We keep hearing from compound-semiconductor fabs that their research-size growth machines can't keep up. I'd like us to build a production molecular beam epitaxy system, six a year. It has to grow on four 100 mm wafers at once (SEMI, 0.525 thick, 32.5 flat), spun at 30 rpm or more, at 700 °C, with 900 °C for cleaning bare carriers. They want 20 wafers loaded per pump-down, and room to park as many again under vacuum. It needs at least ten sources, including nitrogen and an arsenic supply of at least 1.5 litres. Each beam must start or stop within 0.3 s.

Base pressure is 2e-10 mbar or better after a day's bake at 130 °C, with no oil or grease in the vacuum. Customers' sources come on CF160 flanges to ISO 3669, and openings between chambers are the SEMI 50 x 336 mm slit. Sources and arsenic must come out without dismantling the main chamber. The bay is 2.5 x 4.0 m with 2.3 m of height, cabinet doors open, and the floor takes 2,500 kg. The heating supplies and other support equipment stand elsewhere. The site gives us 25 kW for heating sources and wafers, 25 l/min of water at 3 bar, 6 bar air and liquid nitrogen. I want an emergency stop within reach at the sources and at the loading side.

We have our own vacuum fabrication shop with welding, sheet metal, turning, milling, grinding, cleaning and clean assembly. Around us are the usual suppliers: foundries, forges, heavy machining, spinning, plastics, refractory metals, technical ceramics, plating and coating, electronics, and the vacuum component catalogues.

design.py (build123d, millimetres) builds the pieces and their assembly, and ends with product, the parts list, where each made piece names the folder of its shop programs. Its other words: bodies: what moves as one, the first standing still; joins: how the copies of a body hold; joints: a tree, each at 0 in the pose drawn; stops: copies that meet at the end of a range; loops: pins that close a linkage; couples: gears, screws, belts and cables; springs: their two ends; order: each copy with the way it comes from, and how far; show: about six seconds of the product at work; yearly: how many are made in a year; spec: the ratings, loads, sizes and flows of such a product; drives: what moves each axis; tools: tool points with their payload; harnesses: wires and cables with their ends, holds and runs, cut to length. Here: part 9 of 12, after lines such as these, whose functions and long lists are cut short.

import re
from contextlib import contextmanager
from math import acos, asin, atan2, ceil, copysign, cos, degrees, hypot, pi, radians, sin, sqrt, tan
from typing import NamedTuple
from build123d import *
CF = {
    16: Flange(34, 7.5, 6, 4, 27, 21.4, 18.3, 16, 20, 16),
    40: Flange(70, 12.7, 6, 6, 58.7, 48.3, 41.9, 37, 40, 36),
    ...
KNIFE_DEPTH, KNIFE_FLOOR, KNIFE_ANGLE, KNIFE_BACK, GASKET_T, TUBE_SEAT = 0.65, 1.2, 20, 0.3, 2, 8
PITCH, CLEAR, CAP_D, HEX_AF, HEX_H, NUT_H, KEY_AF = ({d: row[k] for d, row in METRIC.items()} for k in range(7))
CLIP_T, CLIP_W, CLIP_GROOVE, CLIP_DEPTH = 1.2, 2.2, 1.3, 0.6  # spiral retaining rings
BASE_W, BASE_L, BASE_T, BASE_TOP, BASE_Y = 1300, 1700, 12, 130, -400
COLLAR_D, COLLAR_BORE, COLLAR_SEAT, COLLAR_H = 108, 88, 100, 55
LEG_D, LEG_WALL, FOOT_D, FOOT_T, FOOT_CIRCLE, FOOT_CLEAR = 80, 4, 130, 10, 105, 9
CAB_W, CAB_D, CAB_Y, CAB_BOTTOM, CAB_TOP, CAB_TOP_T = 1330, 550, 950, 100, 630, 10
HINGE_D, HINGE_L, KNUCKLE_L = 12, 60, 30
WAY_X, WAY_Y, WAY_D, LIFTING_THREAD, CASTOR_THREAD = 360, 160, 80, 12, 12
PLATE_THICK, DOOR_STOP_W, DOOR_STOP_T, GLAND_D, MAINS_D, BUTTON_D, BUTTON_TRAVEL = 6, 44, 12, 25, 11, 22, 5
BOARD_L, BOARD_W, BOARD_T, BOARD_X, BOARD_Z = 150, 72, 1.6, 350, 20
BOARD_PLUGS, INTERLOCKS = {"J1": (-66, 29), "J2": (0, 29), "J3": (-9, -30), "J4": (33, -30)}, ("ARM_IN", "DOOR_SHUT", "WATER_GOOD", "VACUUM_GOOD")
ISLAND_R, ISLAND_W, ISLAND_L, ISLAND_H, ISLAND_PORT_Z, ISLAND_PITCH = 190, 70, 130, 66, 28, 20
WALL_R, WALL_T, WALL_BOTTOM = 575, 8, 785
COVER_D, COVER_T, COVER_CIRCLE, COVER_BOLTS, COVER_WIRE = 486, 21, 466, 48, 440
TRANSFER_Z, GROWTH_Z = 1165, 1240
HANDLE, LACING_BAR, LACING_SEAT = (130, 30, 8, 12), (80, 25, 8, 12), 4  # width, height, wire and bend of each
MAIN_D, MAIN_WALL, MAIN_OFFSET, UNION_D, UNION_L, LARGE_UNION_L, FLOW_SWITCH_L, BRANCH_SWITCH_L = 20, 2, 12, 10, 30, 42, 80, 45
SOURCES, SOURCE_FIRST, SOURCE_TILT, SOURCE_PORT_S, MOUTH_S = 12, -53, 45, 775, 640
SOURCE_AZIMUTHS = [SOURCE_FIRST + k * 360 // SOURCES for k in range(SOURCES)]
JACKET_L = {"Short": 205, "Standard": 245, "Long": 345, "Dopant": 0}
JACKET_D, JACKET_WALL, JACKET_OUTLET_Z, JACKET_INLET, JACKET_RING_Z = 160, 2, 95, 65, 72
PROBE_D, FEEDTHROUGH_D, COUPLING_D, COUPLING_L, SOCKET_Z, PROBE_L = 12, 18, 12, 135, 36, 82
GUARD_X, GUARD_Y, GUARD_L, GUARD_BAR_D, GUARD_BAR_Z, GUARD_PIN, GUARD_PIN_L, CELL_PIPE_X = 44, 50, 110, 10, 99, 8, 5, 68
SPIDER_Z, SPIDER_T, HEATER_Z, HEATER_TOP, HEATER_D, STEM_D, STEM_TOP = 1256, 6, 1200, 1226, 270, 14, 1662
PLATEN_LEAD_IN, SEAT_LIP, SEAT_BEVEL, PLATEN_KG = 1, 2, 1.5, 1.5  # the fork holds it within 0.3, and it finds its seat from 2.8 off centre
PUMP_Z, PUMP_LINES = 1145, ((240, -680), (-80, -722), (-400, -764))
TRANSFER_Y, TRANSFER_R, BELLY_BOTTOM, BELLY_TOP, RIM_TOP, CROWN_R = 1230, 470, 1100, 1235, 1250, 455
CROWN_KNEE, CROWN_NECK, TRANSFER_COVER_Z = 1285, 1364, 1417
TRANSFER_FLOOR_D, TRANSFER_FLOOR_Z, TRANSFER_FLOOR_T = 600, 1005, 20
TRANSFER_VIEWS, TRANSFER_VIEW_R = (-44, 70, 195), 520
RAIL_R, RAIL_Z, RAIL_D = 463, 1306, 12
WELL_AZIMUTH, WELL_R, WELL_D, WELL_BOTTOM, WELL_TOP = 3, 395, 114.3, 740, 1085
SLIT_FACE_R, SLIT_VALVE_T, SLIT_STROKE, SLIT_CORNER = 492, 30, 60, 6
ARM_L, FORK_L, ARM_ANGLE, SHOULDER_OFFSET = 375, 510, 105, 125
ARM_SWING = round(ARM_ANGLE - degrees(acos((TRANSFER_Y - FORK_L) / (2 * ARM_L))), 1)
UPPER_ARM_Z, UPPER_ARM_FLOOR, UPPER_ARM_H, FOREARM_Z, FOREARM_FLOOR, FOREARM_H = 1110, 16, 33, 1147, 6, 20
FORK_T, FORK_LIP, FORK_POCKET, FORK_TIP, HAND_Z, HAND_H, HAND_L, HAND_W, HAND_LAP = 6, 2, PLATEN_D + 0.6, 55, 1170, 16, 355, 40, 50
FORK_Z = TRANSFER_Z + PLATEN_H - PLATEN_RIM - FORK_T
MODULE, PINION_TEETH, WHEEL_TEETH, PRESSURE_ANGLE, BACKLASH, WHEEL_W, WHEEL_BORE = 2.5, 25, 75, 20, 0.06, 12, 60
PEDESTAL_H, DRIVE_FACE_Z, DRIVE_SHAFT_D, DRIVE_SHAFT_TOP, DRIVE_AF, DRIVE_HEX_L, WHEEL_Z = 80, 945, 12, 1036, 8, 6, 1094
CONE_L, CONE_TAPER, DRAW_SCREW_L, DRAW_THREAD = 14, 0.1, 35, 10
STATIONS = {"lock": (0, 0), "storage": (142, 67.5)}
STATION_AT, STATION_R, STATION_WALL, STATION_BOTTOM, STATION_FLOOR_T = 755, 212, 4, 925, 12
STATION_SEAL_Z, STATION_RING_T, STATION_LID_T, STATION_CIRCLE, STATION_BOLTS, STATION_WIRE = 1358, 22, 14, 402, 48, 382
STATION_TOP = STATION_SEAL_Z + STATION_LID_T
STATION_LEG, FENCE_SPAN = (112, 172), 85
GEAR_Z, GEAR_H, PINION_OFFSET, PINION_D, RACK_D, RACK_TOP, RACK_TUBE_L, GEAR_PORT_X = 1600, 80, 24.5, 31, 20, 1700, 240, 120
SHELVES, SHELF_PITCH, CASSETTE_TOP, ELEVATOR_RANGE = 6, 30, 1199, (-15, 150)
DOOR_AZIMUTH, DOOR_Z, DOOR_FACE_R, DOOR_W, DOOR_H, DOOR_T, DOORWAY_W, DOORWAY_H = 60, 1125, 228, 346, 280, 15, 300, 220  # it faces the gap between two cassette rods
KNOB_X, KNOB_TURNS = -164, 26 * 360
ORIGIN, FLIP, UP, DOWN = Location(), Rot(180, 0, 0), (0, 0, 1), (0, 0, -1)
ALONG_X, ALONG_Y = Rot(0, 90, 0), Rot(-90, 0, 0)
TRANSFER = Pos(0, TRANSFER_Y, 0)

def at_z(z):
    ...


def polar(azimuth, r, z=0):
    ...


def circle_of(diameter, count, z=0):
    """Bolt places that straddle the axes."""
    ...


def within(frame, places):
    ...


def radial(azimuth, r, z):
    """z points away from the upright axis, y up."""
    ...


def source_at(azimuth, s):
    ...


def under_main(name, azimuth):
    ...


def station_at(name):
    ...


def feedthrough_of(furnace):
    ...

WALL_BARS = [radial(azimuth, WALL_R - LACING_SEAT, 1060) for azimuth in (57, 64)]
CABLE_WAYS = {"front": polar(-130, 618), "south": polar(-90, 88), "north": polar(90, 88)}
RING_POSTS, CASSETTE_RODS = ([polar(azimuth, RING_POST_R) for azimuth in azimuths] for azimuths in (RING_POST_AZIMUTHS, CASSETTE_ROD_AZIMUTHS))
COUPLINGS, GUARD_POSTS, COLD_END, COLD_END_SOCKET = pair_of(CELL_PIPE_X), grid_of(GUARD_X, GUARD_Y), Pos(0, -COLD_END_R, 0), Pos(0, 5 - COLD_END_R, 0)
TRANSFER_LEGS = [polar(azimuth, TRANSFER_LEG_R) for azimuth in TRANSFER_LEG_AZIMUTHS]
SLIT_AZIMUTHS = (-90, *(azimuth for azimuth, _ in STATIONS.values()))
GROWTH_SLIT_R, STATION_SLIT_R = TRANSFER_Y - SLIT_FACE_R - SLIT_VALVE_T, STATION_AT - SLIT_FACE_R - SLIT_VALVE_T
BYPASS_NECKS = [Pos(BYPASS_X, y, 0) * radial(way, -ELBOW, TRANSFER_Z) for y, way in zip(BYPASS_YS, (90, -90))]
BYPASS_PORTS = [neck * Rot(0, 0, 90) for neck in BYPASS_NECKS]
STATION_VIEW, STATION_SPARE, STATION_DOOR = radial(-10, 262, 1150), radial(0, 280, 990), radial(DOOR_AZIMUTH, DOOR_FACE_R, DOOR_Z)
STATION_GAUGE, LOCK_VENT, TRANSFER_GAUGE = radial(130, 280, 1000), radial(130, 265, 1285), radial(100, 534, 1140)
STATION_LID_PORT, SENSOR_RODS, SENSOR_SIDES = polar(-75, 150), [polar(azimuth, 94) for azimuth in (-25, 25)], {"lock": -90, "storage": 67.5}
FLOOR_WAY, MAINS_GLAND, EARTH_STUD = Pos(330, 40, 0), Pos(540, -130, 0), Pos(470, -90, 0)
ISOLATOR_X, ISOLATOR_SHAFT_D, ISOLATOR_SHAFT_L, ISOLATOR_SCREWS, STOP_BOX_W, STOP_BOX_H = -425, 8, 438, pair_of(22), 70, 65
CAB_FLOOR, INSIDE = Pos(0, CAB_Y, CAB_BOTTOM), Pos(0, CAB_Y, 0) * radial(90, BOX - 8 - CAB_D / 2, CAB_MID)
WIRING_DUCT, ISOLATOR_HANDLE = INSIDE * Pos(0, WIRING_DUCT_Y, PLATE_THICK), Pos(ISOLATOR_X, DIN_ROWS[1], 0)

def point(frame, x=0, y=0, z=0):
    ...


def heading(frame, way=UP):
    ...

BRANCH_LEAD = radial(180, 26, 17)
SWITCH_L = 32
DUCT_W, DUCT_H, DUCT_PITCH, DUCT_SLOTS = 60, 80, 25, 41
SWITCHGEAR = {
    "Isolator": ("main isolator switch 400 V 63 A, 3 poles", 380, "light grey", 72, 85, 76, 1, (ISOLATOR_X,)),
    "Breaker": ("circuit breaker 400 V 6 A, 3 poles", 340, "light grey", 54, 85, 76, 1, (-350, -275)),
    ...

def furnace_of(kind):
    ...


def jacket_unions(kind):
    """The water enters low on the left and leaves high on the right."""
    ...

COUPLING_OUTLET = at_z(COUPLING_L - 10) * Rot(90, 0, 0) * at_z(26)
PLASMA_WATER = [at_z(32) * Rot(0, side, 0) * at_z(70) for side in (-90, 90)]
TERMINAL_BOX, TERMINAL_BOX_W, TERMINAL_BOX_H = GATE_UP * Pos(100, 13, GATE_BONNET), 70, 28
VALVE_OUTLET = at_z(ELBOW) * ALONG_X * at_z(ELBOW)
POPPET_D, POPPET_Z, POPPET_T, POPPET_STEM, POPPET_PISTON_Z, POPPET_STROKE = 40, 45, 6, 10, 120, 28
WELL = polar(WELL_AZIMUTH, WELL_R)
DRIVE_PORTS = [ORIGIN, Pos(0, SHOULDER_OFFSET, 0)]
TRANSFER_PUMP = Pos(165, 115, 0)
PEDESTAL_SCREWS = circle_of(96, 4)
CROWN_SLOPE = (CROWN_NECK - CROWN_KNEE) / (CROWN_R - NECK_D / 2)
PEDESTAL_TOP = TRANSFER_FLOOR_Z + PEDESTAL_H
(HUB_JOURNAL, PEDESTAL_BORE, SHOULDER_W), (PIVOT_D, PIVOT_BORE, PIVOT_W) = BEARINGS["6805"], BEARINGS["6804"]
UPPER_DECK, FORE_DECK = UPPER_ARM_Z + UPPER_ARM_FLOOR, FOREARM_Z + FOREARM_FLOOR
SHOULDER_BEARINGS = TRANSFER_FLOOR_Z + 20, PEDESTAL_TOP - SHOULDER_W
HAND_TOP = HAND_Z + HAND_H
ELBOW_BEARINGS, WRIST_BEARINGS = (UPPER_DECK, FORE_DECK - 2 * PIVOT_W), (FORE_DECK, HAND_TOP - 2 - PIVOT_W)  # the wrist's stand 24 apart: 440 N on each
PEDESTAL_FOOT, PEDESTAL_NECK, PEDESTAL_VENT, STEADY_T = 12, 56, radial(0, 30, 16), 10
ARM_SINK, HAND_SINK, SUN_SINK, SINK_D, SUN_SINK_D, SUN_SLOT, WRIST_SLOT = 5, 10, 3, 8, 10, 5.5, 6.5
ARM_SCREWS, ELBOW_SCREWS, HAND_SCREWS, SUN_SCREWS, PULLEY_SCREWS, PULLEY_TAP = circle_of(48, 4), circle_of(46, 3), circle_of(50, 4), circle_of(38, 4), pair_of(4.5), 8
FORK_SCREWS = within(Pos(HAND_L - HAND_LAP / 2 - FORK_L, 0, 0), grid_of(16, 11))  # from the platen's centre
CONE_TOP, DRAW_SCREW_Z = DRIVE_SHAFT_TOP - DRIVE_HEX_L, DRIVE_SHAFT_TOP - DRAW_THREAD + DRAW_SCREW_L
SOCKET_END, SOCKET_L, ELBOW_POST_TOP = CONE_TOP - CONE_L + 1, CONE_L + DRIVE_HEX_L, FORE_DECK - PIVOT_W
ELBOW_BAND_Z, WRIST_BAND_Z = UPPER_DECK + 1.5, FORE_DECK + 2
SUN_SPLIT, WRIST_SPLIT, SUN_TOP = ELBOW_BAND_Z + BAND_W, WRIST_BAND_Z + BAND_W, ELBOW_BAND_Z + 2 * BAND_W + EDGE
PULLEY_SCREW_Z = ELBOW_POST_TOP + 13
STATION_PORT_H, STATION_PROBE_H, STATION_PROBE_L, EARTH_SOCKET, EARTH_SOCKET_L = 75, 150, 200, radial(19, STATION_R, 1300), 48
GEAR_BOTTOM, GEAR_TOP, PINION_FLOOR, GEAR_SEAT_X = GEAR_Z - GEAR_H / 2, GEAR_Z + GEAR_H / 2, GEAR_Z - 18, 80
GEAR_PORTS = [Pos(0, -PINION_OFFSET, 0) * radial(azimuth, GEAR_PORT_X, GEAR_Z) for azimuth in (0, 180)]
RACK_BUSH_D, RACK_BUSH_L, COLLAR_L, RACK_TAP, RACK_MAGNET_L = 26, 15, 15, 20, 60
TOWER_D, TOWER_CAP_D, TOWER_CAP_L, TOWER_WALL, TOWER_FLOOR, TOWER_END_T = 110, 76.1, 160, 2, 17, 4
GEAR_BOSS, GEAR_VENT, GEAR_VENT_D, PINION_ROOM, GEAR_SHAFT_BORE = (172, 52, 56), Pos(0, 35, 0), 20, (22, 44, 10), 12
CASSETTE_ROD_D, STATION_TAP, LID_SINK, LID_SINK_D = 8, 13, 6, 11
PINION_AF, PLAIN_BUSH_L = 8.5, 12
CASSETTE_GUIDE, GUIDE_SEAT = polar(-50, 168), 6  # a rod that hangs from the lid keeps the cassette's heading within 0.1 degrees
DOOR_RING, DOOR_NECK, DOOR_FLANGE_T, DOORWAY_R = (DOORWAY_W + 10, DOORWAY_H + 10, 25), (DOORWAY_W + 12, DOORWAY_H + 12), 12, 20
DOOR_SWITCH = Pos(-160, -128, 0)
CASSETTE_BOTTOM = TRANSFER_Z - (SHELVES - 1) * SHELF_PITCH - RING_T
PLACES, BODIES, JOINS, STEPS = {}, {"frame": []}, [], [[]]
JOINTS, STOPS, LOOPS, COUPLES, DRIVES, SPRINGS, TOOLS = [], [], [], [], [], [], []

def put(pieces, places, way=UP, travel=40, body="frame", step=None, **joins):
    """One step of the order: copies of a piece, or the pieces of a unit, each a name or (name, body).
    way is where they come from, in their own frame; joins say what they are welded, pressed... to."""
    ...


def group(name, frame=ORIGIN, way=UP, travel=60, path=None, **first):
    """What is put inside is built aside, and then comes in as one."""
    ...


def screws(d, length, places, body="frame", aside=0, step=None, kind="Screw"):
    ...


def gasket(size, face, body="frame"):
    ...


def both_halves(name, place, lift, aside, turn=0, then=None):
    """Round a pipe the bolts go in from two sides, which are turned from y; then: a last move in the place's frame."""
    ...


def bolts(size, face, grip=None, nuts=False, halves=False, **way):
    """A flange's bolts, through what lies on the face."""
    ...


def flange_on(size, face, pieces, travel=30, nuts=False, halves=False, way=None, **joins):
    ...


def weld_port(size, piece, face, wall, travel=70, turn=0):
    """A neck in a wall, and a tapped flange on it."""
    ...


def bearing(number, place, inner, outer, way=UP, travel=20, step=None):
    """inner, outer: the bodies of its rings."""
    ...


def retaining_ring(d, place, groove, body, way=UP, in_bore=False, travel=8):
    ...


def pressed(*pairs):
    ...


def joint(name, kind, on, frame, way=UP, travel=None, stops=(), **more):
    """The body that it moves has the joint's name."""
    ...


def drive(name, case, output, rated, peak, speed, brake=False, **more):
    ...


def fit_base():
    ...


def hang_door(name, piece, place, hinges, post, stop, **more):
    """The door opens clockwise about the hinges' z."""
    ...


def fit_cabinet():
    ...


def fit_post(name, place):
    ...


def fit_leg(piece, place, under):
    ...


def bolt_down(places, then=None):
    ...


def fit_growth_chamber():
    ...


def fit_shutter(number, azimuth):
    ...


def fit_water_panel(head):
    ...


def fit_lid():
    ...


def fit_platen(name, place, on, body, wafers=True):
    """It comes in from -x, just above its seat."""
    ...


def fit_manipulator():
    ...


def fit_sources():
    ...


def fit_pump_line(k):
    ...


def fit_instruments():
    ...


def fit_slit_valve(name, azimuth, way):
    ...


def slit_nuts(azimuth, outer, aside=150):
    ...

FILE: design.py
def fit_transfer_chamber():
    legs, pump_port = within(TRANSFER * at_z(CAB_TOP), TRANSFER_LEGS), TRANSFER * TRANSFER_PUMP * at_z(DRIVE_FACE_Z) * FLIP
    fit_post("transfer", TRANSFER * TRANSFER_LEGS[2])
    fit_slit_valve("growth slit", SLIT_AZIMUTHS[0], DOWN)
    slit_nuts(SLIT_AZIMUTHS[0], True)
    with group("transfer chamber", way=(0, 1, 0)):
        shell = put("Transfer shell", TRANSFER)
        for azimuth in SLIT_AZIMUTHS:
            put("Transfer slit neck", TRANSFER * radial(azimuth, SLIT_FACE_R, TRANSFER_Z), travel=60, weld=shell)
        for azimuth in TRANSFER_VIEWS:
            put("CF63 port", TRANSFER * radial(azimuth, TRANSFER_VIEW_R, TRANSFER_Z), weld=shell)
        put("CF40 long port", TRANSFER * TRANSFER_GAUGE, weld=shell)
        weld_port(40, "Transfer bypass port", BYPASS_NECKS[1], shell, 100, 90)
        dish = put("Transfer dish", TRANSFER, DOWN, weld=shell)
        floor = put("Transfer floor", TRANSFER * at_z(TRANSFER_FLOOR_Z), DOWN, weld=dish)
        put("CF63 port", [TRANSFER * place * at_z(DRIVE_FACE_Z) * FLIP for place in DRIVE_PORTS], weld=floor)
        well = put("Pump well", TRANSFER * WELL * at_z(WELL_BOTTOM), DOWN, 110, weld=dish)
        put("Getter base", TRANSFER * WELL * at_z(WELL_BOTTOM), DOWN, weld=well)
        put("CF100 port", pump_port, travel=60, weld=floor)
        rim = put("Transfer rim", TRANSFER, weld=shell)
        crown = put("Transfer crown", TRANSFER, weld=rim)
        put("Neck flange", TRANSFER * at_z(TRANSFER_COVER_Z), weld=crown)
        for azimuth in (-108, 72):
            put("Lifting eye", TRANSFER * polar(azimuth, 330, CROWN_KNEE + (CROWN_R - 330) * CROWN_SLOPE) * Rot(0, degrees(atan2(CROWN_SLOPE, 1)), 0), weld=crown)
        stanchions = put("Rail stanchion", [TRANSFER * polar(azimuth, RAIL_R, RIM_TOP) for azimuth in range(-62, 298, 60)], weld=rim)
        put("Guard rail", TRANSFER * at_z(RAIL_Z), travel=130, weld=stanchions)
        for leg in legs:
            fit_leg("Transfer leg", leg, floor)
        put("Getter cartridge", TRANSFER * WELL * at_z(WELL_BOTTOM), step={"path": [[0, 0, WELL_TOP - WELL_BOTTOM + 5], heading(WELL, (-WELL_R, 0, 0)), [0, 0, 340]]})
        fit_robot()
    slit_nuts(SLIT_AZIMUTHS[0], False)
    bolt_down(legs, (150, 0, 0))
    for azimuth in TRANSFER_VIEWS:
        flange_on(63, TRANSFER * radial(azimuth, TRANSFER_VIEW_R, TRANSFER_Z), ["Small viewport", "Small window"])
    flange_on(40, TRANSFER * TRANSFER_GAUGE, "Ion gauge", 70)
    flange_on(100, pump_port, "Ion pump", halves=True, way={"then": (0, 0, 235)})


def fit_robot():
    upper = TRANSFER * Rot(0, 0, ARM_ANGLE - 90)
    fore = upper * Pos(ARM_L, 0, 0) * Rot(0, 0, -2 * ARM_ANGLE)
    hand = fore * Pos(ARM_L, 0, 0) * Rot(0, 0, ARM_ANGLE)
    offset = TRANSFER * DRIVE_PORTS[1]
    reach_case, reach_shaft, _ = flange_on(63, TRANSFER * at_z(DRIVE_FACE_Z) * FLIP, ["Robot drive", ("Robot drive shaft", "reach"), "Robot encoder"], 90, halves=True)
    turn_case, turn_shaft, _ = flange_on(63, offset * at_z(DRIVE_FACE_Z) * FLIP, ["Robot drive", ("Robot drive shaft", "shoulder motor"), "Robot encoder"], 90, halves=True, way={"turn": 90})
    with group("shoulder", travel=40):
        pedestal = put("Robot pedestal", TRANSFER * at_z(TRANSFER_FLOOR_Z))
        steady = put("Pulley steady", TRANSFER * polar(90, 0, PEDESTAL_TOP), press=pedestal)
        rings = [bearing("6805", TRANSFER * at_z(z), "shoulder", "frame", way, 40) for z, way in zip(SHOULDER_BEARINGS, (DOWN, UP))]
        steady_rings = bearing("6804", offset * at_z(PEDESTAL_TOP - PIVOT_W), "shoulder motor", "frame")
        pinion = put("Shoulder pinion", offset, travel=75, body="shoulder motor")
        with group("shoulder hub", travel=70):
            hub = put("Shoulder hub", upper, body="shoulder")
            wheel = put("Shoulder wheel", TRANSFER * at_z(WHEEL_Z), DOWN, 90, "shoulder", press=hub)
        retaining_ring(HUB_JOURNAL, TRANSFER * at_z(SHOULDER_BEARINGS[0] - CLIP_T), hub, "shoulder", DOWN, travel=30)
        sun_rings = bearing("6804", TRANSFER * at_z(UPPER_DECK - PIVOT_W), "reach", "shoulder")
    screws(6, 20, within(TRANSFER * at_z(TRANSFER_FLOOR_Z + PEDESTAL_FOOT), PEDESTAL_SCREWS), aside=75, kind="Vented screw")
    tilted = {"at": point(upper, ARM_L + 45, 0, UPPER_ARM_Z + UPPER_ARM_FLOOR / 2), "axis": heading(upper, (0, 1, 0)), "angle": 35}
    with group("upper arm", upper, path=[(-232, 0, 0), (0, 0, 330)], turn=tilted):  # elbow first through the neck
        arm = put("Upper arm", upper * at_z(UPPER_ARM_Z), body="shoulder")
        post = put("Elbow post", fore, DOWN, body="shoulder", press=arm)
        with group("elbow"):
            elbow = put("Elbow hub", fore, body="elbow")
            elbow_rings = [bearing("6804", fore * at_z(z), "shoulder", "elbow", way, 30) for z, way in zip(ELBOW_BEARINGS, (DOWN, UP))]
    screws(4, 20, within(upper * at_z(UPPER_DECK - ARM_SINK), ARM_SCREWS), "shoulder", kind="Vented screw")
    sun = put("Sun shaft", TRANSFER, travel=140, body="reach")
    for place, body in ((offset, "shoulder motor"), (TRANSFER, "reach")):
        screws(5, DRAW_SCREW_L, place * at_z(DRAW_SCREW_Z), body, step={"from": list(UP), "travel": 120}, kind="Vented screw")
    put("Sun tension ring", TRANSFER, body="reach")
    screws(4, 12, within(TRANSFER * at_z(SUN_TOP - SUN_SINK), SUN_SCREWS), "reach")
    with group("forearm", path=[(0, 0, 8), (0, -175, 0), (0, 0, -7), (600, 0, 0)]):  # through the lock's slit
        forearm = put("Forearm", fore * at_z(FOREARM_Z), body="elbow")
        wrist_post = put("Wrist post", hand, DOWN, body="elbow", press=forearm)
        with group("wrist"):
            wrist = put("Wrist hub", hand, body="wrist")
            wrist_rings = [bearing("6804", hand * at_z(z), "elbow", "wrist", way) for z, way in zip(WRIST_BEARINGS, (DOWN, UP))]
        retaining_ring(PIVOT_D, hand * at_z(WRIST_BEARINGS[1] + PIVOT_W), wrist_post, "elbow")
        put("Wrist tension ring", hand, body="wrist")
    from_above = {"path": [[0, 0, 50], heading(upper, (-ARM_L, 0, 0)), [0, 0, 300]]}
    screws(4, 12, within(fore * at_z(FORE_DECK), ELBOW_SCREWS), "elbow", step=from_above)
    pulley_rings = bearing("6804", fore * at_z(ELBOW_POST_TOP), "elbow pulley", "elbow", step=from_above)
    post_pulley = put("Elbow pulley", fore, step=from_above, body="elbow pulley")
    screws(4, 20, within(fore * at_z(PULLEY_SCREW_Z), PULLEY_SCREWS), "shoulder", step=from_above, kind="Vented screw")
    for bearings, journal, housing in ((rings, hub, pedestal), ([steady_rings], pinion, steady), ([sun_rings], sun, hub), (elbow_rings, post, elbow), ([pulley_rings], post_pulley, elbow), (wrist_rings, wrist_post, wrist)):
        pressed(*[pair for inner, outer in bearings for pair in ((inner, journal), (outer, housing))])
    # The bands are hooked in by their pegs. Over the whole reach their wrap runs between 60 and 237 degrees on the small pulleys, 60 and 149 on the large
    elbow_band = put("Elbow band", upper * at_z(ELBOW_BAND_Z), body="shoulder", step={"in_place": "wound"})
    wrist_band = put("Wrist band", fore * at_z(WRIST_BAND_Z), body="elbow", step={"in_place": "wound"})
    with group("hand", path=[(0, 0, HAND_H + 2), (0, -60, 0), (0, 0, -HAND_H - 1), (0, -700, 0)]):  # through the growth chamber's slit
        put("Fork stem", hand * at_z(HAND_Z), body="wrist")
        fork = put("Robot fork", hand * Pos(FORK_L, 0, FORK_Z), DOWN, body="wrist")
        screws(4, 12, [hand * Pos(FORK_L, 0, FORK_Z) * place * FLIP for place in FORK_SCREWS], "wrist")
    screws(4, 20, within(hand * at_z(HAND_TOP - HAND_SINK), HAND_SCREWS), "wrist", kind="Vented screw", step={"path": [[0, 0, 40], heading(hand, (200, 0, 0)), [0, 0, 300]]})
    joint("shoulder", "hinge", "frame", TRANSFER * at_z(PEDESTAL_TOP), UP, (-220, 140))
    joint("shoulder motor", "hinge", "frame", offset * at_z(DRIVE_FACE_Z))
    joint("reach", "hinge", "shoulder", TRANSFER * at_z(PEDESTAL_TOP), UP, (0, ARM_SWING))
    joint("elbow", "hinge", "shoulder", fore * at_z(FOREARM_Z))
    joint("elbow pulley", "hinge", "elbow", fore * at_z(FORE_DECK))
    LOOPS.append({"between": ["elbow pulley", "shoulder"], "at": point(fore * PULLEY_SCREWS[1], z=ELBOW_POST_TOP + 3), "axis": list(UP)})  # the pulley is screwed fast on the upper arm's post
    joint("wrist", "hinge", "elbow", hand * at_z(WRIST_BAND_Z))
    COUPLES.append({"follows": "shoulder motor", "drive": "shoulder", "ratio": -WHEEL_TEETH / PINION_TEETH, "between": [pinion, wheel]})
    COUPLES.append({"follows": "elbow", "drive": "reach", "ratio": 2, "between": [elbow, sun], "belt": elbow_band})
    COUPLES.append({"follows": "wrist", "drive": "elbow pulley", "ratio": 0.5, "between": [wrist, post_pulley], "belt": wrist_band})
    drive("shoulder", turn_case, turn_shaft, 30, 45, 45)  # the feedthrough's magnets give 10 N m, the gears 3:1
    drive("reach", reach_case, reach_shaft, 4, 6, 45, **{"with": "shoulder"})  # held to what the band bears; a move takes 1.3 N m
    TOOLS.append({"on": fork, "at": point(hand, FORK_L, 0, FORK_Z), "payload_kg": PLATEN_KG})
    cover = TRANSFER * at_z(TRANSFER_COVER_Z)
    put("Cover wire", cover)
    with group("transfer cover"):
        plate = put("Transfer cover", cover)
        put("Cover handle", [cover * polar(azimuth, 170, COVER_T) for azimuth in (10, 130, 250)], weld=plate)
    put("Cover bolt set", cover * at_z(COVER_T), travel=51)


def fit_bypass():
    seats = [face * VALVE_OUTLET * Rot(0, 0, 180) for face in BYPASS_PORTS]
    for face, outlet in zip(BYPASS_PORTS, seats):
        flange_on(40, face, "Bypass elbow", halves=True, way={"aside": 20})
        gasket(40, outlet)
    with group("bypass"):
        first, second = (outlet * VALVE_OUTLET for outlet in seats)
        valves = [put(["Bypass valve", "Bypass actuator", ("Bypass poppet", "bypass 1")], seats[0])]
        gasket(40, first)
        put("Bypass bellows", first, travel=30)
        bolts(40, first, halves=True)
        gasket(40, second * FLIP)
        valves.append(put(["Bypass valve", "Bypass actuator", ("Bypass poppet", "bypass 2")], seats[1], (-1, 0, 0)))
        bolts(40, second, halves=True)
    for number, (outlet, (body, actuator, poppet)) in enumerate(zip(seats, valves), 1):
        bolts(40, outlet, halves=True)
        joint(f"bypass {number}", "slide", "frame", outlet * at_z(POPPET_PISTON_Z), UP, (0, POPPET_STROKE), [(poppet, body), (poppet, actuator)])
        drive(f"bypass {number}", actuator, poppet, 700, 700, 60)  # 6 bar on a bore of 40


def fit_station(name):
    azimuth, drive_azimuth = STATIONS[name]
    frame, lift, pinion_body = station_at(name), f"{name} elevator", f"{name} pinion"
    tower, leg = frame * Rot(0, 0, drive_azimuth), frame * polar(*STATION_LEG) * Rot(0, 0, -STATION_LEG[0])
    well, lid, top = frame * at_z(STATION_BOTTOM - 45) * FLIP, frame * at_z(STATION_SEAL_Z), frame * at_z(STATION_TOP)
    head, sensors = tower * at_z(GEAR_TOP + RACK_TUBE_L), tower * Rot(0, 0, SENSOR_SIDES[name])
    fit_post(name, leg)
    fit_slit_valve(f"{name} slit", azimuth, UP)
    slit_nuts(azimuth, False)
    with group(name, frame, (1, 0, 0)):
        shell = put(f"{name.capitalize()} shell", frame)
        put("Station slit neck", frame * radial(180, STATION_SLIT_R, TRANSFER_Z), travel=140, weld=shell)
        put("CF63 port", frame * STATION_VIEW, weld=shell)
        for place in (STATION_SPARE, STATION_GAUGE):
            put("CF40 long port", frame * place, weld=shell)
        if name == "lock":
            put("CF16 port", frame * LOCK_VENT, weld=shell)
            put("Earthing socket", frame * EARTH_SOCKET, weld=shell)
        doorway = put("Door frame", frame * STATION_DOOR, travel=80, weld=shell) if name == "lock" else None
        floor = put("Station floor", frame * at_z(STATION_BOTTOM), DOWN, weld=shell)
        put("CF100 port", well, weld=floor)
        put("Station ring", lid, weld=shell)
        fit_leg("Station leg", leg * at_z(CAB_TOP), floor)
    slit_nuts(azimuth, True, 240)
    bolt_down([leg * at_z(CAB_TOP)])
    flange_on(100, well, "Lock pump" if doorway else "Ion pump", halves=True, way={"turn": 90, "then": (0, 150, 0)})
    flange_on(63, frame * STATION_VIEW, ["Small viewport", "Small window"])
    flange_on(40, frame * STATION_SPARE, "Burst disc")
    flange_on(40, frame * STATION_GAUGE, "Ion gauge", 70, way={"travel": 90})
    put("Station wire", lid)
    with group(lift, travel=350):
        plate = put("Station lid", lid)
        put("Tower neck", tower * at_z(GEAR_BOTTOM), weld=plate)
        put("Cassette rod", lid * CASSETTE_GUIDE * at_z(GUIDE_SEAT) * FLIP, weld=plate)
        put("CF40 long port", lid * STATION_LID_PORT * at_z(STATION_PORT_H), weld=plate)
        put("Lid fence", top * Rot(0, 0, -178), weld=plate)
        put("Lid bracket", [top * polar(turn, 150) for turn in (-10, 80, 170)], weld=plate)
        sensor_rods = put("Sensor rod", within(sensors * at_z(STATION_TOP), SENSOR_RODS), weld=plate)
        flange_on(40, lid * STATION_LID_PORT * at_z(STATION_PORT_H), "Station thermocouple", STATION_PROBE_L + 5, way={"travel": STATION_PROBE_H + 15})
        gasket(100, tower * at_z(GEAR_BOTTOM))
        with group(f"{name} gear", travel=450):
            housing = put("Gear housing", tower)
            for place in GEAR_PORTS:
                put("CF40 port", tower * place, weld=housing)
            put("Rack bush", tower * at_z(GEAR_BOTTOM + KNIFE_FLOOR), DOWN, press=housing)
            put("Plain bush", tower * GEAR_PORTS[1] * at_z(PINION_ROOM[0] / 2 - GEAR_PORT_X), travel=GEAR_PORT_X, press=housing)
            pinion = put("Elevator pinion", tower * GEAR_PORTS[0], (0, 1, 0), 60, body=pinion_body)
            case, shaft, *_ = flange_on(40, tower * GEAR_PORTS[0], ["Elevator gearhead", ("Elevator shaft", pinion_body), "Elevator motor"], 150, halves=True)
            pressed((pinion, shaft))
            flange_on(40, tower * GEAR_PORTS[1], "CF40 blank")
        for k, (piece, turn, z) in enumerate((("Limit switch", 0, -35), ("Home switch", -115, 5))):
            put(piece, sensors * SENSOR_RODS[k] * polar(turn, 0, RACK_TOP + z), travel=340, clamp=sensor_rods[k])
        gasket(100, tower * at_z(GEAR_TOP))
        with group(f"{name} tower", travel=360):
            tube = put("Rack tube", tower * at_z(GEAR_TOP))
            foot = put("Tower foot flange", tower * at_z(GEAR_TOP), DOWN, weld=tube)
            rim = put("Tower head flange", head * FLIP, DOWN, weld=tube)
            put("Rod stay", head * polar(SENSOR_SIDES[name], 0, -13), weld=rim)
        bolts(100, tower * at_z(GEAR_BOTTOM), GEAR_H + CF[100].thick, halves=True, turn=SENSOR_SIDES[name])
        k, turn = (1, 65) if doorway else (0, -65)
        put("Limit switch", sensors * SENSOR_RODS[k] * polar(turn, 0, RACK_TOP + ELEVATOR_RANGE[1] + 30), travel=120, clamp=sensor_rods[k])
        put("Rack bush", tower * at_z(GEAR_TOP + TOWER_FLOOR - RACK_BUSH_L), travel=360, press=foot)
        with group(f"{name} cassette", way=DOWN, travel=350):
            yoke = put("Cassette top", frame * at_z(CASSETTE_TOP), body=lift)
            put("Plain bush", frame * at_z(CASSETTE_TOP + SPIDER_T - PLAIN_BUSH_L) * CASSETTE_GUIDE, body=lift, press=yoke)
            rods = put("Cassette rod", within(frame * at_z(CASSETTE_BOTTOM), CASSETTE_RODS), DOWN, body=lift, weld=yoke)
            shelves = [put("Cassette shelf", frame * at_z(TRANSFER_Z - k * SHELF_PITCH), DOWN, 160, body=lift, weld=rods) for k in range(SHELVES)]
            rack = put("Elevator rack", frame, body=lift)
            screws(8, 20, frame * at_z(CASSETTE_TOP) * FLIP, lift)
            low_collar = put("Stop collar", frame * at_z(GEAR_BOTTOM + KNIFE_FLOOR - ELEVATOR_RANGE[1] - COLLAR_L), travel=310, body=lift, clamp=rack)
            fit_platen(name, frame * at_z(TRANSFER_Z), shelves[0], lift, wafers=name == "lock")
        high_collar = put("Stop collar", frame * at_z(GEAR_TOP + TOWER_FLOOR - ELEVATOR_RANGE[0]), travel=340, body=lift, clamp=rack)
        put("Rack magnet", frame * at_z(RACK_TOP), travel=340, body=lift)
        gasket(100, head)
        with group(f"{name} tower cap", travel=120):
            cap = put("Tower cap", head)
            put("Tower cap flange", head, DOWN, weld=cap)
            put("Tower cap end", head * at_z(TOWER_CAP_L - TOWER_END_T), weld=cap)
        bolts(100, head)
    both_halves("Station bolt set", top * at_z(-LID_SINK), 115, STATION_R)
    joint(lift, "slide", "frame", frame * at_z(GEAR_Z), UP, ELEVATOR_RANGE, [(high_collar, foot), (low_collar, housing)])
    joint(pinion_body, "hinge", "frame", tower * GEAR_PORTS[0])
    COUPLES.append({"follows": pinion_body, "drive": lift, "ratio": round(360 / (pi * PINION_D), 3), "between": [pinion, rack], "unit": True})
    drive(lift, case, shaft, 600, 900, 20, brake=True)  # 9 N m at the pinion
    TOOLS.append({"on": shelves[0], "at": point(frame, z=TRANSFER_Z), "payload_kg": SHELVES * PLATEN_KG})
    if doorway:
        face = frame * STATION_DOOR
        flange_on(16, frame * LOCK_VENT * Rot(0, 0, 240), "Vent valve", halves=True, way={"then": (0, 0, 160)})
        put("Door seal", face)
        put("Door switch", face * DOOR_SWITCH, DOWN, DOOR_FLANGE_T + 1)
        hinges = [face * Pos((DOOR_W + HINGE_D) / 2, y, 0) * Rot(90, 0, 0) for y in (-90, 90)]
        hang_door("lock door", "Lock door", face, hinges, doorway, doorway, after={"door knob": KNOB_TURNS})
        put("Door knob", face * Pos(KNOB_X, 0, DOOR_T), travel=30, body="door knob")
        joint("door knob", "screw", "frame", face * Pos(KNOB_X, 0, DOOR_T), UP, (0, KNOB_TURNS), pitch=PITCH[6], comes_out=True)


def fit_lacing_bars():
    for place in WALL_BARS:
        put("Lacing bar", place, travel=10, weld="Chamber shell-1")
    for leg, azimuth in (("Station leg-1", 120), ("Station leg-1", 180), ("Station leg-2", 240), ("Transfer leg-3", 100)):
        put("Lacing bar", Pos(*point(place_of(leg))[:2], 0) * radial(azimuth, LEG_D / 2, 840), travel=10, weld=leg)


def fit_stop_buttons():
    """One by the sources and one under the loading door"""
    leg = Pos(*point(place_of("Station leg-1"))[:2], 0)
    for name, on, foot in (("source stop button", "Chamber shell-1", radial(43, WALL_R, 1060)), ("lock stop button", "Station leg-1", leg * radial(DOOR_AZIMUTH, LEG_D / 2, 760))):
        face = foot * at_z(STOP_BOX_H)
        box, head = put(["Stop button box", ("Stop button head", name)], face, weld=on)
        joint(name, "slide", "frame", face, DOWN, (0, BUTTON_TRAVEL), [(head, box)] * 2, holds_by=[head, box])


def place_of(copy):
    piece, _, number = copy.rpartition("-")
    return PLACES[piece][int(number) - 1]


fit_base()
bottom_head = fit_growth_chamber()
for line in range(len(PUMP_LINES)):
    fit_pump_line(line)
fit_water_panel(bottom_head)
for number, azimuth in enumerate(SOURCE_AZIMUTHS, 1):
    fit_shutter(number, azimuth)
fit_lid()
fit_manipulator()
fit_sources()
fit_instruments()
fit_cabinet()
fit_transfer_chamber()
fit_bypass()
for station in STATIONS:
    fit_station(station)
fit_lacing_bars()
fit_stop_buttons()

def mate(copy, standard, way=UP, at=ORIGIN):
    return [copy, standard, point(place_of(copy) * at), heading(place_of(copy), way)]


# ---------------------------------------------------------------- cables and hoses

HARNESSES = []
PLUG_L = {"M23": 64, "M17": 50, "M12": 40, "M8": 30, "BNC": 28, "RJ45": 22, "pluggable": 10, "ring": 11, "ferrule": 5}
LABELLED = {"keyed": "a numbered sleeve"}
STOP_CHANNELS = {"first_out": "brown", "first_back": "white", "second_out": "blue", "second_back": "black"}
DOOR_CHANNELS = {"plus": "brown", "first": "white", "minus": "blue", "second": "black"}
FREE_SLOTS = {name: within(way, circle_of(64, 12) + circle_of(30, 6)) for name, way in CABLE_WAYS.items()}
FREE_SLOTS |= {side: within(Pos(side * WAY_X, CAB_Y + WAY_Y, CAB_TOP), circle_of(48, 10) + circle_of(16, 3)) for side in (-1, 1)}
FREE_SLOTS["floor"] = within(CAB_FLOOR * FLOOR_WAY, circle_of(40, 6))


def end_on(copy, by, at=ORIGIN, way=UP):
    frame = place_of(copy) * at
    return {"on": copy, "by": by, "at": point(frame), "out": heading(frame, way)}


def open_end(at, way):
    """It goes on to the racks, the compressor or the house's supply."""
    return {"by": "open", "at": list(at), "out": list(way)}


def tie(copy, at, along=DOWN):
    return {"tie": copy, "at": list(at), "along": list(along)}


def tape(copy, at, along=DOWN):
    return {"by": "tape", "on": copy, "at": list(at), "along": list(along)}


def taped(cover, z, d):
    """Across the front of a stem cover."""
    return tape(cover, point(place_of(cover), 0, d / 2 + 0.2, z - PUMP_Z), (1, 0, 0))


def breakout(at, along=DOWN):
    return {"at": list(at), "along": list(along)}


def laced(number, side, d):
    """To a lacing bar: on its left (-1), before it (0) or on its right (1)."""
    _, height, wire, _ = LACING_BAR
    return tie(f"Lacing bar-{number}", point(place_of(f"Lacing bar-{number}") * at_z(height) * Rot(0, 90 * side, 0), z=(wire + d) / 2 + 0.2))


def plug_length(end):
    return PLUG_L.get(end.get("by", "").split(" ")[0], 0) / (2 if "exit" in end else 1)


def run(start, stop, ends, holds, way=(), dressed=False):
    """Between two ends or breakouts, with 2% of slack unless it is dressed round its corners; a hold on the way joins the holds."""
    stations, stretch, points = ends | holds, [start], []
    for station in (*way, stop):
        if isinstance(station, dict):
            name = f"hold {len(holds) + 1}"
            holds[name] = stations[name] = station
            station = name
        if not isinstance(station, str):
            points.append(list(station))
            continue
        pair = stations[stretch[-1]], stations[station]
        line = [Vector(*p) for p in (pair[0]["at"], *points, pair[1]["at"])]
        length = sum((b - a).length for a, b in zip(line, line[1:]))
        length = (length - 5 * len(points) if dressed else 1.02 * length) - sum(map(plug_length, pair))
        stretch, points = [*stretch, 5 * ceil(length / 5), *points, station], []
    return stretch


def lay(name, kind, d, first, way, last, spare=(), **more):
    ends, holds = {"a": first, "b": last}, {}
    if spare:  # the spare length hangs in a tied coil
        holds["coil"] = breakout(spare[-1], DOWN)
    coil = [{"via": run("a", "coil", ends, holds, spare[:-1]), "dressed": True, "cover": "ties"}] if spare else []
    HARNESSES.append({"name": name, "ends": ends, "holds": holds, "runs": [*coil, run("coil" if spare else "a", "b", ends, holds, way)], "cables": [{"kind": kind, "d": d, "from": "a", "to": "b", **more}]})


def cores(owner, amps, **colours):
    """Pin to pin, in the order of their nets."""
    return [[f"{owner} {net}", str(pin), str(pin), colour, amps] for pin, (net, colour) in enumerate(colours.items(), 1)]


def nearest(piece, place):
    return f"{piece}-{1 + min(range(len(PLACES[piece])), key=lambda k: (PLACES[piece][k].position - place.position).length)}"


def round_chamber(*stations):
    return [point(polar(*station)) for station in stations]


def down_the_gap(gap):
    r = 645 if 60 < gap < 120 else 715  # clear of the cabinet
    return round_chamber((gap, r, 640), (gap, r - 35, 430))


def way_to_island(number, gap):
    own = SOURCE_AZIMUTHS[3 * number]
    return [*down_the_gap(gap), *round_chamber(((3 * gap + own) / 4, 560, 240), ((gap + 2 * own) / 3, 450, 170))]


def island_ports(outlet):
    return [Pos(ISLAND_W / 2, (outlet - 2.5) * ISLAND_PITCH, ISLAND_PORT_Z + rise) * ALONG_X for rise in (-13, 0, 13)]


def air_lines(name, actuator, ports, way, valves, outlets, hose=4, cover="sleeve", fork=None, bows=None, hoses=(("open", "black"), ("shut", "black")), signals=("shut", "open")):
    """An actuator's hoses and the cable of its sensors, which has the second port, in one sleeve; bows: their ways to a fork that stands further off."""
    ends, holds, branches = {}, {"actuator": fork} if fork else {}, []
    first, *others = (line for line, _ in hoses)
    nets = {"plus": "brown", signals[0]: "white", "minus": "blue", **dict(zip(signals[1:], ("black", "grey")))}
    for side, copy, places, along in (("actuator", actuator, ports, UP), ("valve", valves, outlets, DOWN)):
        middle = place_of(copy) * places[1]
        holds.setdefault(side, breakout(point(middle, z=100), heading(middle, along)))
        for line, place in zip((first, "sense", *others), places):
            ends[f"{side} {line}"] = end_on(copy, f"M8 {len(nets)}" if line == "sense" else "fitting", place) | LABELLED
            branches.append(run(f"{side} {line}", side, ends, holds, bows[line] if bows and copy == actuator else ()))
    lines = [{"kind": f"{shade} PU hose", "d": hose, "from": f"actuator {line}", "to": f"valve {line}"} for line, shade in hoses]
    lines += [{"kind": f"{len(nets)}x0.14 black sensor cable", "d": 3.6, "from": "actuator sense", "to": "valve sense", "cores": cores(name, 0.02, **nets)}]
    HARNESSES.append({"name": name, "ends": ends, "holds": holds, "runs": [*branches, {"via": run("actuator", "valve", ends, holds, way), "cover": cover}], "cables": lines})


def to_island(name, copy, ports, points, number, outlet, gap, cover="sleeve"):
    """Down the gap between two sources."""
    air_lines(name, copy, ports, [*points, *way_to_island(number, gap)], f"Valve island-{number + 1}", island_ports(outlet), cover=cover)


def free_slot(way, near):
    """The nearest place in a cable way that no cable has taken."""
    slot = min(FREE_SLOTS[way], key=lambda slot: (slot.position - Vector(*near)).length)
    FREE_SLOTS[way].remove(slot)
    return slot


def through_base(name, kind, d, first, points, way, **more):
    slot = free_slot(way, points[-1])
    top, lead = BASE_TOP + COLLAR_H, (Vector(*points[-1][:2]) - slot.position).normalized() * 35
    lay(name, kind, d, first, [*points, point(Pos(lead) * slot, z=top + 85), point(slot, z=top + 10), point(slot, z=BASE_TOP - 30)], open_end(point(slot, z=20), UP), **more)


def inward(azimuth, way):
    """From under a source to a cable way."""
    turn = (degrees(atan2(CABLE_WAYS[way].position.Y, CABLE_WAYS[way].position.X)) - azimuth + 180) % 360 - 180
    if way == "front":
        return round_chamber((azimuth + turn / 3, 650, 320))
    return round_chamber((azimuth, 540, 340), (azimuth, 360, 310), (azimuth + turn / 6, 230, 300))


def wire_cell(number, kind, azimuth, way):
    face, name = source_at(azimuth, SOURCE_PORT_S + JACKET_L[kind]), f"Source {number}"
    amps, section, d = (24, 6, 11) if kind == "Dopant" else (22, 4, 9.8)
    heater = end_on(nearest(f"{kind} feedthroughs", face), "M23 2", feedthrough_of(furnace_of(kind)) * at_z(SOCKET_Z)) | {"exit": heading(face, (0, -1, 0)), "amps": 28, "mm2": section, **LABELLED}
    probe = end_on(nearest(f"{kind} feedthroughs", face), "M12 2", at_z(PROBE_L)) | LABELLED
    bows = [(4, -140, 85)], [(-4, -15, 160), (-10, -60, 175), (-12, -125, 160)]
    power, sensing = ([*(point(face, *at) for at in bow), *inward(azimuth + side, way)] for bow, side in zip(bows, (1, -1)))
    through_base(f"{name} heater", f"2x{section} black power cable", d, heater, power, way, cores=cores(name, amps, plus="red", minus="black"))
    pair = {"cores": cores(f"{name} TC", 0.001, plus="white", minus="red")}
    if kind == "Long":
        lay(f"{name} thermocouple", "2x0.5 grey thermocouple cable", 8, probe, [point(face, z=190), (-400, -1000, 190), (-420, -1200, 145), (-425, -1300, 90), (-430, -1380, 8)], open_end((-430, -1500, 5), (0, 1, 0)), **pair)
    else:
        through_base(f"{name} thermocouple", "2x0.5 black thermocouple cable", 5, probe, sensing, way, **pair)


def union_at(place, piece="Water union", length=UNION_L):
    return end_on(nearest(piece, place), "fitting", at_z(length))


def cool_source(number, kind, azimuth):
    """From the feed main through the jacket and the cell's loop, or the plasma source's coil, to the return main."""
    port, name = source_at(azimuth, SOURCE_PORT_S), f"source {number}"
    feed = union_at(under_main("feed", azimuth - MAIN_OFFSET))
    drain = union_at(under_main("return", azimuth - MAIN_OFFSET), "Branch flow switch", BRANCH_SWITCH_L)
    home = round_chamber((azimuth - 1, 480, 400), (azimuth - 1, 380, 365), (azimuth - 7, 332, 360))
    if kind == "Plasma":
        inlet, outlet = (end_on("Plasma source-1", "fitting", place) for place in PLASMA_WATER)
        down, back = ((-130, 25, 30), (-140, 10, 125)), ((125, -25, 172), (120, -120, 180))
    else:
        length = JACKET_L[kind]
        inlet, upper = (union_at(port * place) for place in jacket_unions(kind))
        outlet, loop = (end_on(nearest("Cell coupling", port * at_z(length) * place), "fitting", COUPLING_OUTLET) for place in COUPLINGS)
        down = (-135, 25, 30), (-172, 15, length - 125), (-165, 5, length - 78)
        back = [(-CELL_PIPE_X, -90, length + 120), (-55, -160, length + 75)]
        link = (150, -15, JACKET_OUTLET_Z + 10), (150, -70, JACKET_OUTLET_Z + 50), (100, -125, length + 35), (72, -90, length + 115)
        lay(f"Water through {name}", "grey PU hose", 8, upper, [point(port, *at) for at in link], loop)
    lay(f"Water to {name}", "grey PU hose", 8, feed, [point(port, *at) for at in down], inlet)
    lay(f"Water from {name}", "grey PU hose", 8, outlet, [*(point(port, *at) for at in back), *home], drain)
    lead = place_of(drain["on"]) * BRANCH_LEAD
    island = nearest("Valve island", lead)
    socket = Pos(20, 10 * round((place_of(island).inverse() * lead).position.Y / 50), ISLAND_H)
    lay(f"Flow from {name}", "3x0.14 black sensor cable", 3.2, end_on(drain["on"], "lead", BRANCH_LEAD), [point(lead, 0, 20, 35), point(place_of(island) * socket, z=90)], end_on(island, "M8 4", socket) | LABELLED,
        cores=cores(f"Flow {number}", 0.01, plus="brown", good="black", minus="blue"))


def on_terminal_box(side, x=0):
    return end_on("Right valve body-1", "lead", TERMINAL_BOX * radial(side, TERMINAL_BOX_W / 2, TERMINAL_BOX_H / 2) * Pos(x, 0, 0))


def on_front(copy, by="screw", x=0, y=0):
    return end_on(copy, by, Pos(x, y, SWITCHGEAR[copy.rpartition("-")[0]][5]))


def into_cabinet(points, to, straight=60):
    """Through the nearer cable way in the cabinet's top, to a place before the switchgear."""
    slot, (x, y, z) = free_slot(1 if points[-1][0] > 0 else -1, points[-1]), to
    return [*points, point(slot, z=40), point(slot, z=-5), point(slot, z=-60), ((5 * slot.position.X + x) / 6, slot.position.Y - 20, z + 25), (x, y + 110 + straight, z), (x, y + straight, z)]


def to_cabinet(name, kind, d, first, points, last, **more):
    lay(name, kind, d, first, into_cabinet(points, last["at"]), last, **more)


def up_through_floor(near, to):
    slot, (x, y, z) = free_slot("floor", near), to
    return [point(slot, z=-20), point(slot, z=50), ((3 * slot.position.X + x) / 4, slot.position.Y - 10, z - 25), (x, y + 120, z), (x, y + 60, z)]


def from_below(name, kind, d, last, **more):
    """From under the raised floor into the cabinet."""
    way = up_through_floor(last["at"], last["at"])
    lay(name, kind, d, open_end((*way[0][:2], 20), UP), way, last, **more)


def terminals(copy, side=0, x=0, tier=30, pitch=5):
    """A row of them on a device's upper (1) or lower (-1) face, or on the one toward the wiring duct."""
    *_, height, _, row, _ = SWITCHGEAR[copy.rpartition("-")[0]]
    side = side or (1, -1)[row]
    return end_on(copy, "ferrule", Pos(x, side * height / 2, tier), (0, side, 0)) | {"row": [1, 0, 0], "pitch": pitch}


def on_board(ref):
    return {"board": "Interlock board-1", "ref": ref, "at": point(place_of("Interlock board-1"), *BOARD_PLUGS[ref], BOARD_T + 9), "out": heading(INSIDE), **LABELLED}


def dressed(start, stop, ends, way, **more):
    return {"via": run(start, stop, ends, {}, way, True), "dressed": True, **more}


def link_wires(name, first, way, last, size, amps, nets, after="Interlock board-1", **more):
    """Single wires, as a rule laid while the mounting plate is on the bench; nets: the colour of each."""
    ends = {"a": first, "b": last}
    wires = [[net, f"a.{pin}", f"b.{pin}", f"{size} mm2 {colour}", 0 if net == "PE" else amps] for pin, (net, colour) in enumerate(nets.items(), 1)]
    HARNESSES.append({"name": name, "after": after, "ends": ends, "runs": [dressed("a", "b", ends, way, **more)], "wires": wires})


def over_the_top(name, first, last, rise, *wires):
    level = max(first["at"][2], last["at"][2]) + rise
    link_wires(name, first, [(*end["at"][:2], level) for end in (first, last)], last, *wires)


def in_duct(name, first, last, lane, *wires):
    """In at the nearest slot, along a lane of the duct, and out again."""
    ways = []
    for end in (first, last):
        x, y, z = point(WIRING_DUCT.inverse(), *end["at"])
        slot, tier = DUCT_PITCH * round(x / DUCT_PITCH), BOARD_Z + 45 if "board" in end else z
        lead = [(x, y, tier), (slot, -DUCT_W / 2 - 20, tier)] if "board" in end else []
        ways.append([point(WIRING_DUCT, *at) for at in (*lead, (slot, lane, tier))])
    link_wires(name, first, ways[0] + ways[1][::-1], last, *wires, **({"in": "Wiring duct-1"} if abs(first["at"][0] - last["at"][0]) > 2 * DUCT_W else {}))


def phases(stage):
    return {f"{stage}L{k}": colour for k, colour in enumerate(("brown", "black", "grey"), 1)}


def wire_mains():
    gland, earth = CAB_FLOOR * MAINS_GLAND, {"PE": "green-yellow"}
    ends = {"supply": open_end(point(gland, z=-80), UP), "jacket": {"by": "strip", "at": point(gland, z=140), "along": list(UP)}, "isolator": terminals("Isolator-1", tier=40, pitch=18), "earth": terminals("Earth terminal-1", -1, -6, 20)}
    holds, x = {"gland": {"by": "Mains gland-1", "at": point(gland, z=-10), "along": list(UP)}}, ends["isolator"]["at"][0]
    runs = [
        ["supply", 70, "gland", 150, "jacket"],
        dressed("jacket", "isolator", ends, [point(gland, z=185), (x, 770, 285)], cover="sleeve"),
        dressed("jacket", "earth", ends, [point(gland, z=175), (550, 750, 275), (550, 750, 160), (ends["earth"]["at"][0], 750, 160)]),
    ]
    nets = list((phases("") | earth).items())
    cable = {"kind": "4x2.5 black mains cable", "d": MAINS_D, "from": "supply", "to": "jacket", "cores": [[net, str(pin), str(pin), colour, 2 * (net != "PE")] for pin, (net, colour) in enumerate(nets, 1)]}
    wires = [[net, f"jacket.{pin}", "earth.1" if net == "PE" else f"isolator.{pin}", f"2.5 mm2 {colour}", amps] for net, pin, _, colour, amps in cable["cores"]]
    HARNESSES.append({"name": "Mains", "ends": ends, "holds": holds, "runs": runs, "cables": [cable], "wires": wires})
    stud, bar = end_on("Earth stud-2", "ring M6", at_z(6), (0, -1, 0)) | {"row": list(UP)}, terminals("Earth terminal-1", -1, 6, 20)
    link_wires("Earth to frame", stud, [(*bar["at"][:2], stud["at"][2] + 3)], bar, 2.5, 0, earth, "Cable duct-1")
    in_duct("Earth to servo supply", terminals("Earth terminal-1", tier=16), terminals("Servo supply-1", x=-25, tier=16), -18, 1.5, 0, earth)
    in_duct("Earth to control supply", terminals("Earth terminal-1", tier=28), terminals("Control supply-1", x=25, tier=16), 18, 1.5, 0, earth)
    for number, tier in ((1, 20), (2, 40)):
        over_the_top(f"Isolator to breaker {number}", *(terminals(copy, 1, tier=tier, pitch=18) for copy in ("Isolator-1", f"Breaker-{number}")), 45, 2.5, 1, phases(1))
    in_duct("Breaker to contactor", terminals("Breaker-1", tier=40, pitch=18), terminals("Contactor-1", tier=40, pitch=12), 5, 1.5, 1, phases(2))
    over_the_top("Contactor to servo supply", terminals("Contactor-1", 1, tier=40, pitch=12), terminals("Servo supply-1", 1, tier=40, pitch=8), 35, 1.5, 1, phases(3))
    in_duct("Breaker to control supply", terminals("Breaker-2", tier=45, pitch=18), terminals("Control supply-1", tier=45, pitch=8), 18, 1.5, 0.5, phases(4))


def wire_controls():
    drives = [f"{kind}-{k + 1}" for kind in ("Servo drive", "Stepper drive") for k in range(len(PLACES[kind]))]
    power, control = {"48V": "red", "48V return": "black"}, {"24V": "blue", "0V": "white"}
    in_duct("48 V feed", terminals("Servo supply-1", x=25, tier=16), terminals("Terminal row-1", x=-100, tier=16), -18, 2.5, 10, power)
    for k, (copy, x) in enumerate(zip(drives, (-75, -50, 0, 50, 100, 25))):
        in_duct(f"48 V to {copy.lower()}", terminals("Terminal row-1", x=x, tier=16), terminals(copy, tier=16), (-8, 2)[k % 2], 1.5, 4, power)
    in_duct("24 V feed", terminals("Control supply-1", x=-25), terminals("Terminal row-1", x=75), 5, 1, 3, control)
    for name, load, x, lane in (("controller", terminals("Controller-1", x=100), -100, -18), ("safety relay", terminals("Safety relay-1"), -75, -10)):
        in_duct(f"24 V to {name}", terminals("Terminal row-1", x=x), load, lane, 0.75, 2, control)
    in_duct("24 V to pilot block", terminals("Safety relay-1", tier=72), terminals("Pilot block-1", x=-25), 14, 0.75, 0.2, {"24V released": "blue", "0V": "white"})
    in_duct("24 V to interlock board", terminals("Safety relay-1", x=25, tier=45), on_board("J1"), -18, 0.75, 0.2, control)
    in_duct("Lock elevator safe torque off", terminals("Safety relay-1", x=25, tier=60), terminals("Servo drive-1", tier=60), 0, 0.75, 0.05, dict.fromkeys(("STO 1", "STO 2"), "blue"))
    in_duct("Contactor coil", terminals("Safety relay-1", tier=60), terminals("Contactor-1", tier=60), 5, 0.75, 0.3, dict.fromkeys(("A1", "A2", "Mirror 1", "Mirror 2"), "blue"))
    in_duct("Stop report", terminals("Safety relay-1", tier=45), terminals("Controller-1", x=75, tier=45), -18, 0.75, 0.01, {"Stopped": "blue"})
    in_duct("Interlock inputs", terminals("Controller-1", x=50, tier=50), on_board("J2"), -8, 0.5, 0.01, dict.fromkeys(INTERLOCKS, "blue"))
    in_duct("Slit valve supply", on_board("J3"), terminals("Pilot block-1", x=25, tier=40), 5, 0.5, 0.15, {"SLITS": "blue", "LOCK_SLIT": "blue", "0V": "white"})
    from_below("Heater release", "2x0.5 grey control cable", 5, on_board("J4"), cores=[["HEAT_A", "1", "1", "brown", 0.1], ["HEAT_B", "2", "2", "white", 0.1]])
    from_below("Stop line to racks", "4x0.5 yellow control cable", 6, on_front("Safety relay-1", x=-12, y=-12), cores=cores("Rack stop", 0.3, **STOP_CHANNELS))
    from_below("Air to pilot block", "black PU hose", 8, on_front("Pilot block-1", "fitting", -50))
    from_below("Rack network", "grey Cat6", 6, on_front("Controller-1", "RJ45", -70, -12) | LABELLED)
    chain = ["Controller-1", *drives, "Pilot block-1"]
    for k, (source, target) in enumerate(zip(chain, chain[1:])):
        level = 20 - 14 * (k % 2)
        first = on_front(source, "RJ45", 100 if k == 0 else -7, level) | LABELLED
        last = on_front(target, "RJ45", -50 if target == chain[-1] else 7, level) | LABELLED
        (x0, y, z0), (x1, _, z1) = first["at"], last["at"]
        bow = 45 + abs(x1 - x0) / 5
        lay(f"Drive bus {k + 1}", "green Cat6", 4, first, [(x0, y + bow, z0), ((x0 + x1) / 2, y + bow + 25, (z0 + z1) / 2), (x1, y + bow, z1)], last)
    for number, (name, way) in enumerate((("Right door", [(570, 1130, 365), (400, 1100, 260), (160, 1000, 235), (112, 900, 247)]), ("Left door", [(-585, 770, 374), (-550, 830, 345), (-440, 940, 220), (-60, 970, 180), (70, 935, 230), (88, 890, 247)])), 1):
        lay(f"{name} switch", "4x0.25 yellow sensor cable", 4.5, end_on(f"Door switch-{number}", "lead", at_z(-SWITCH_L), DOWN), way, on_front("Safety relay-1", x=24 * number - 36, y=12), cores=cores(name, 0.02, **DOOR_CHANNELS))
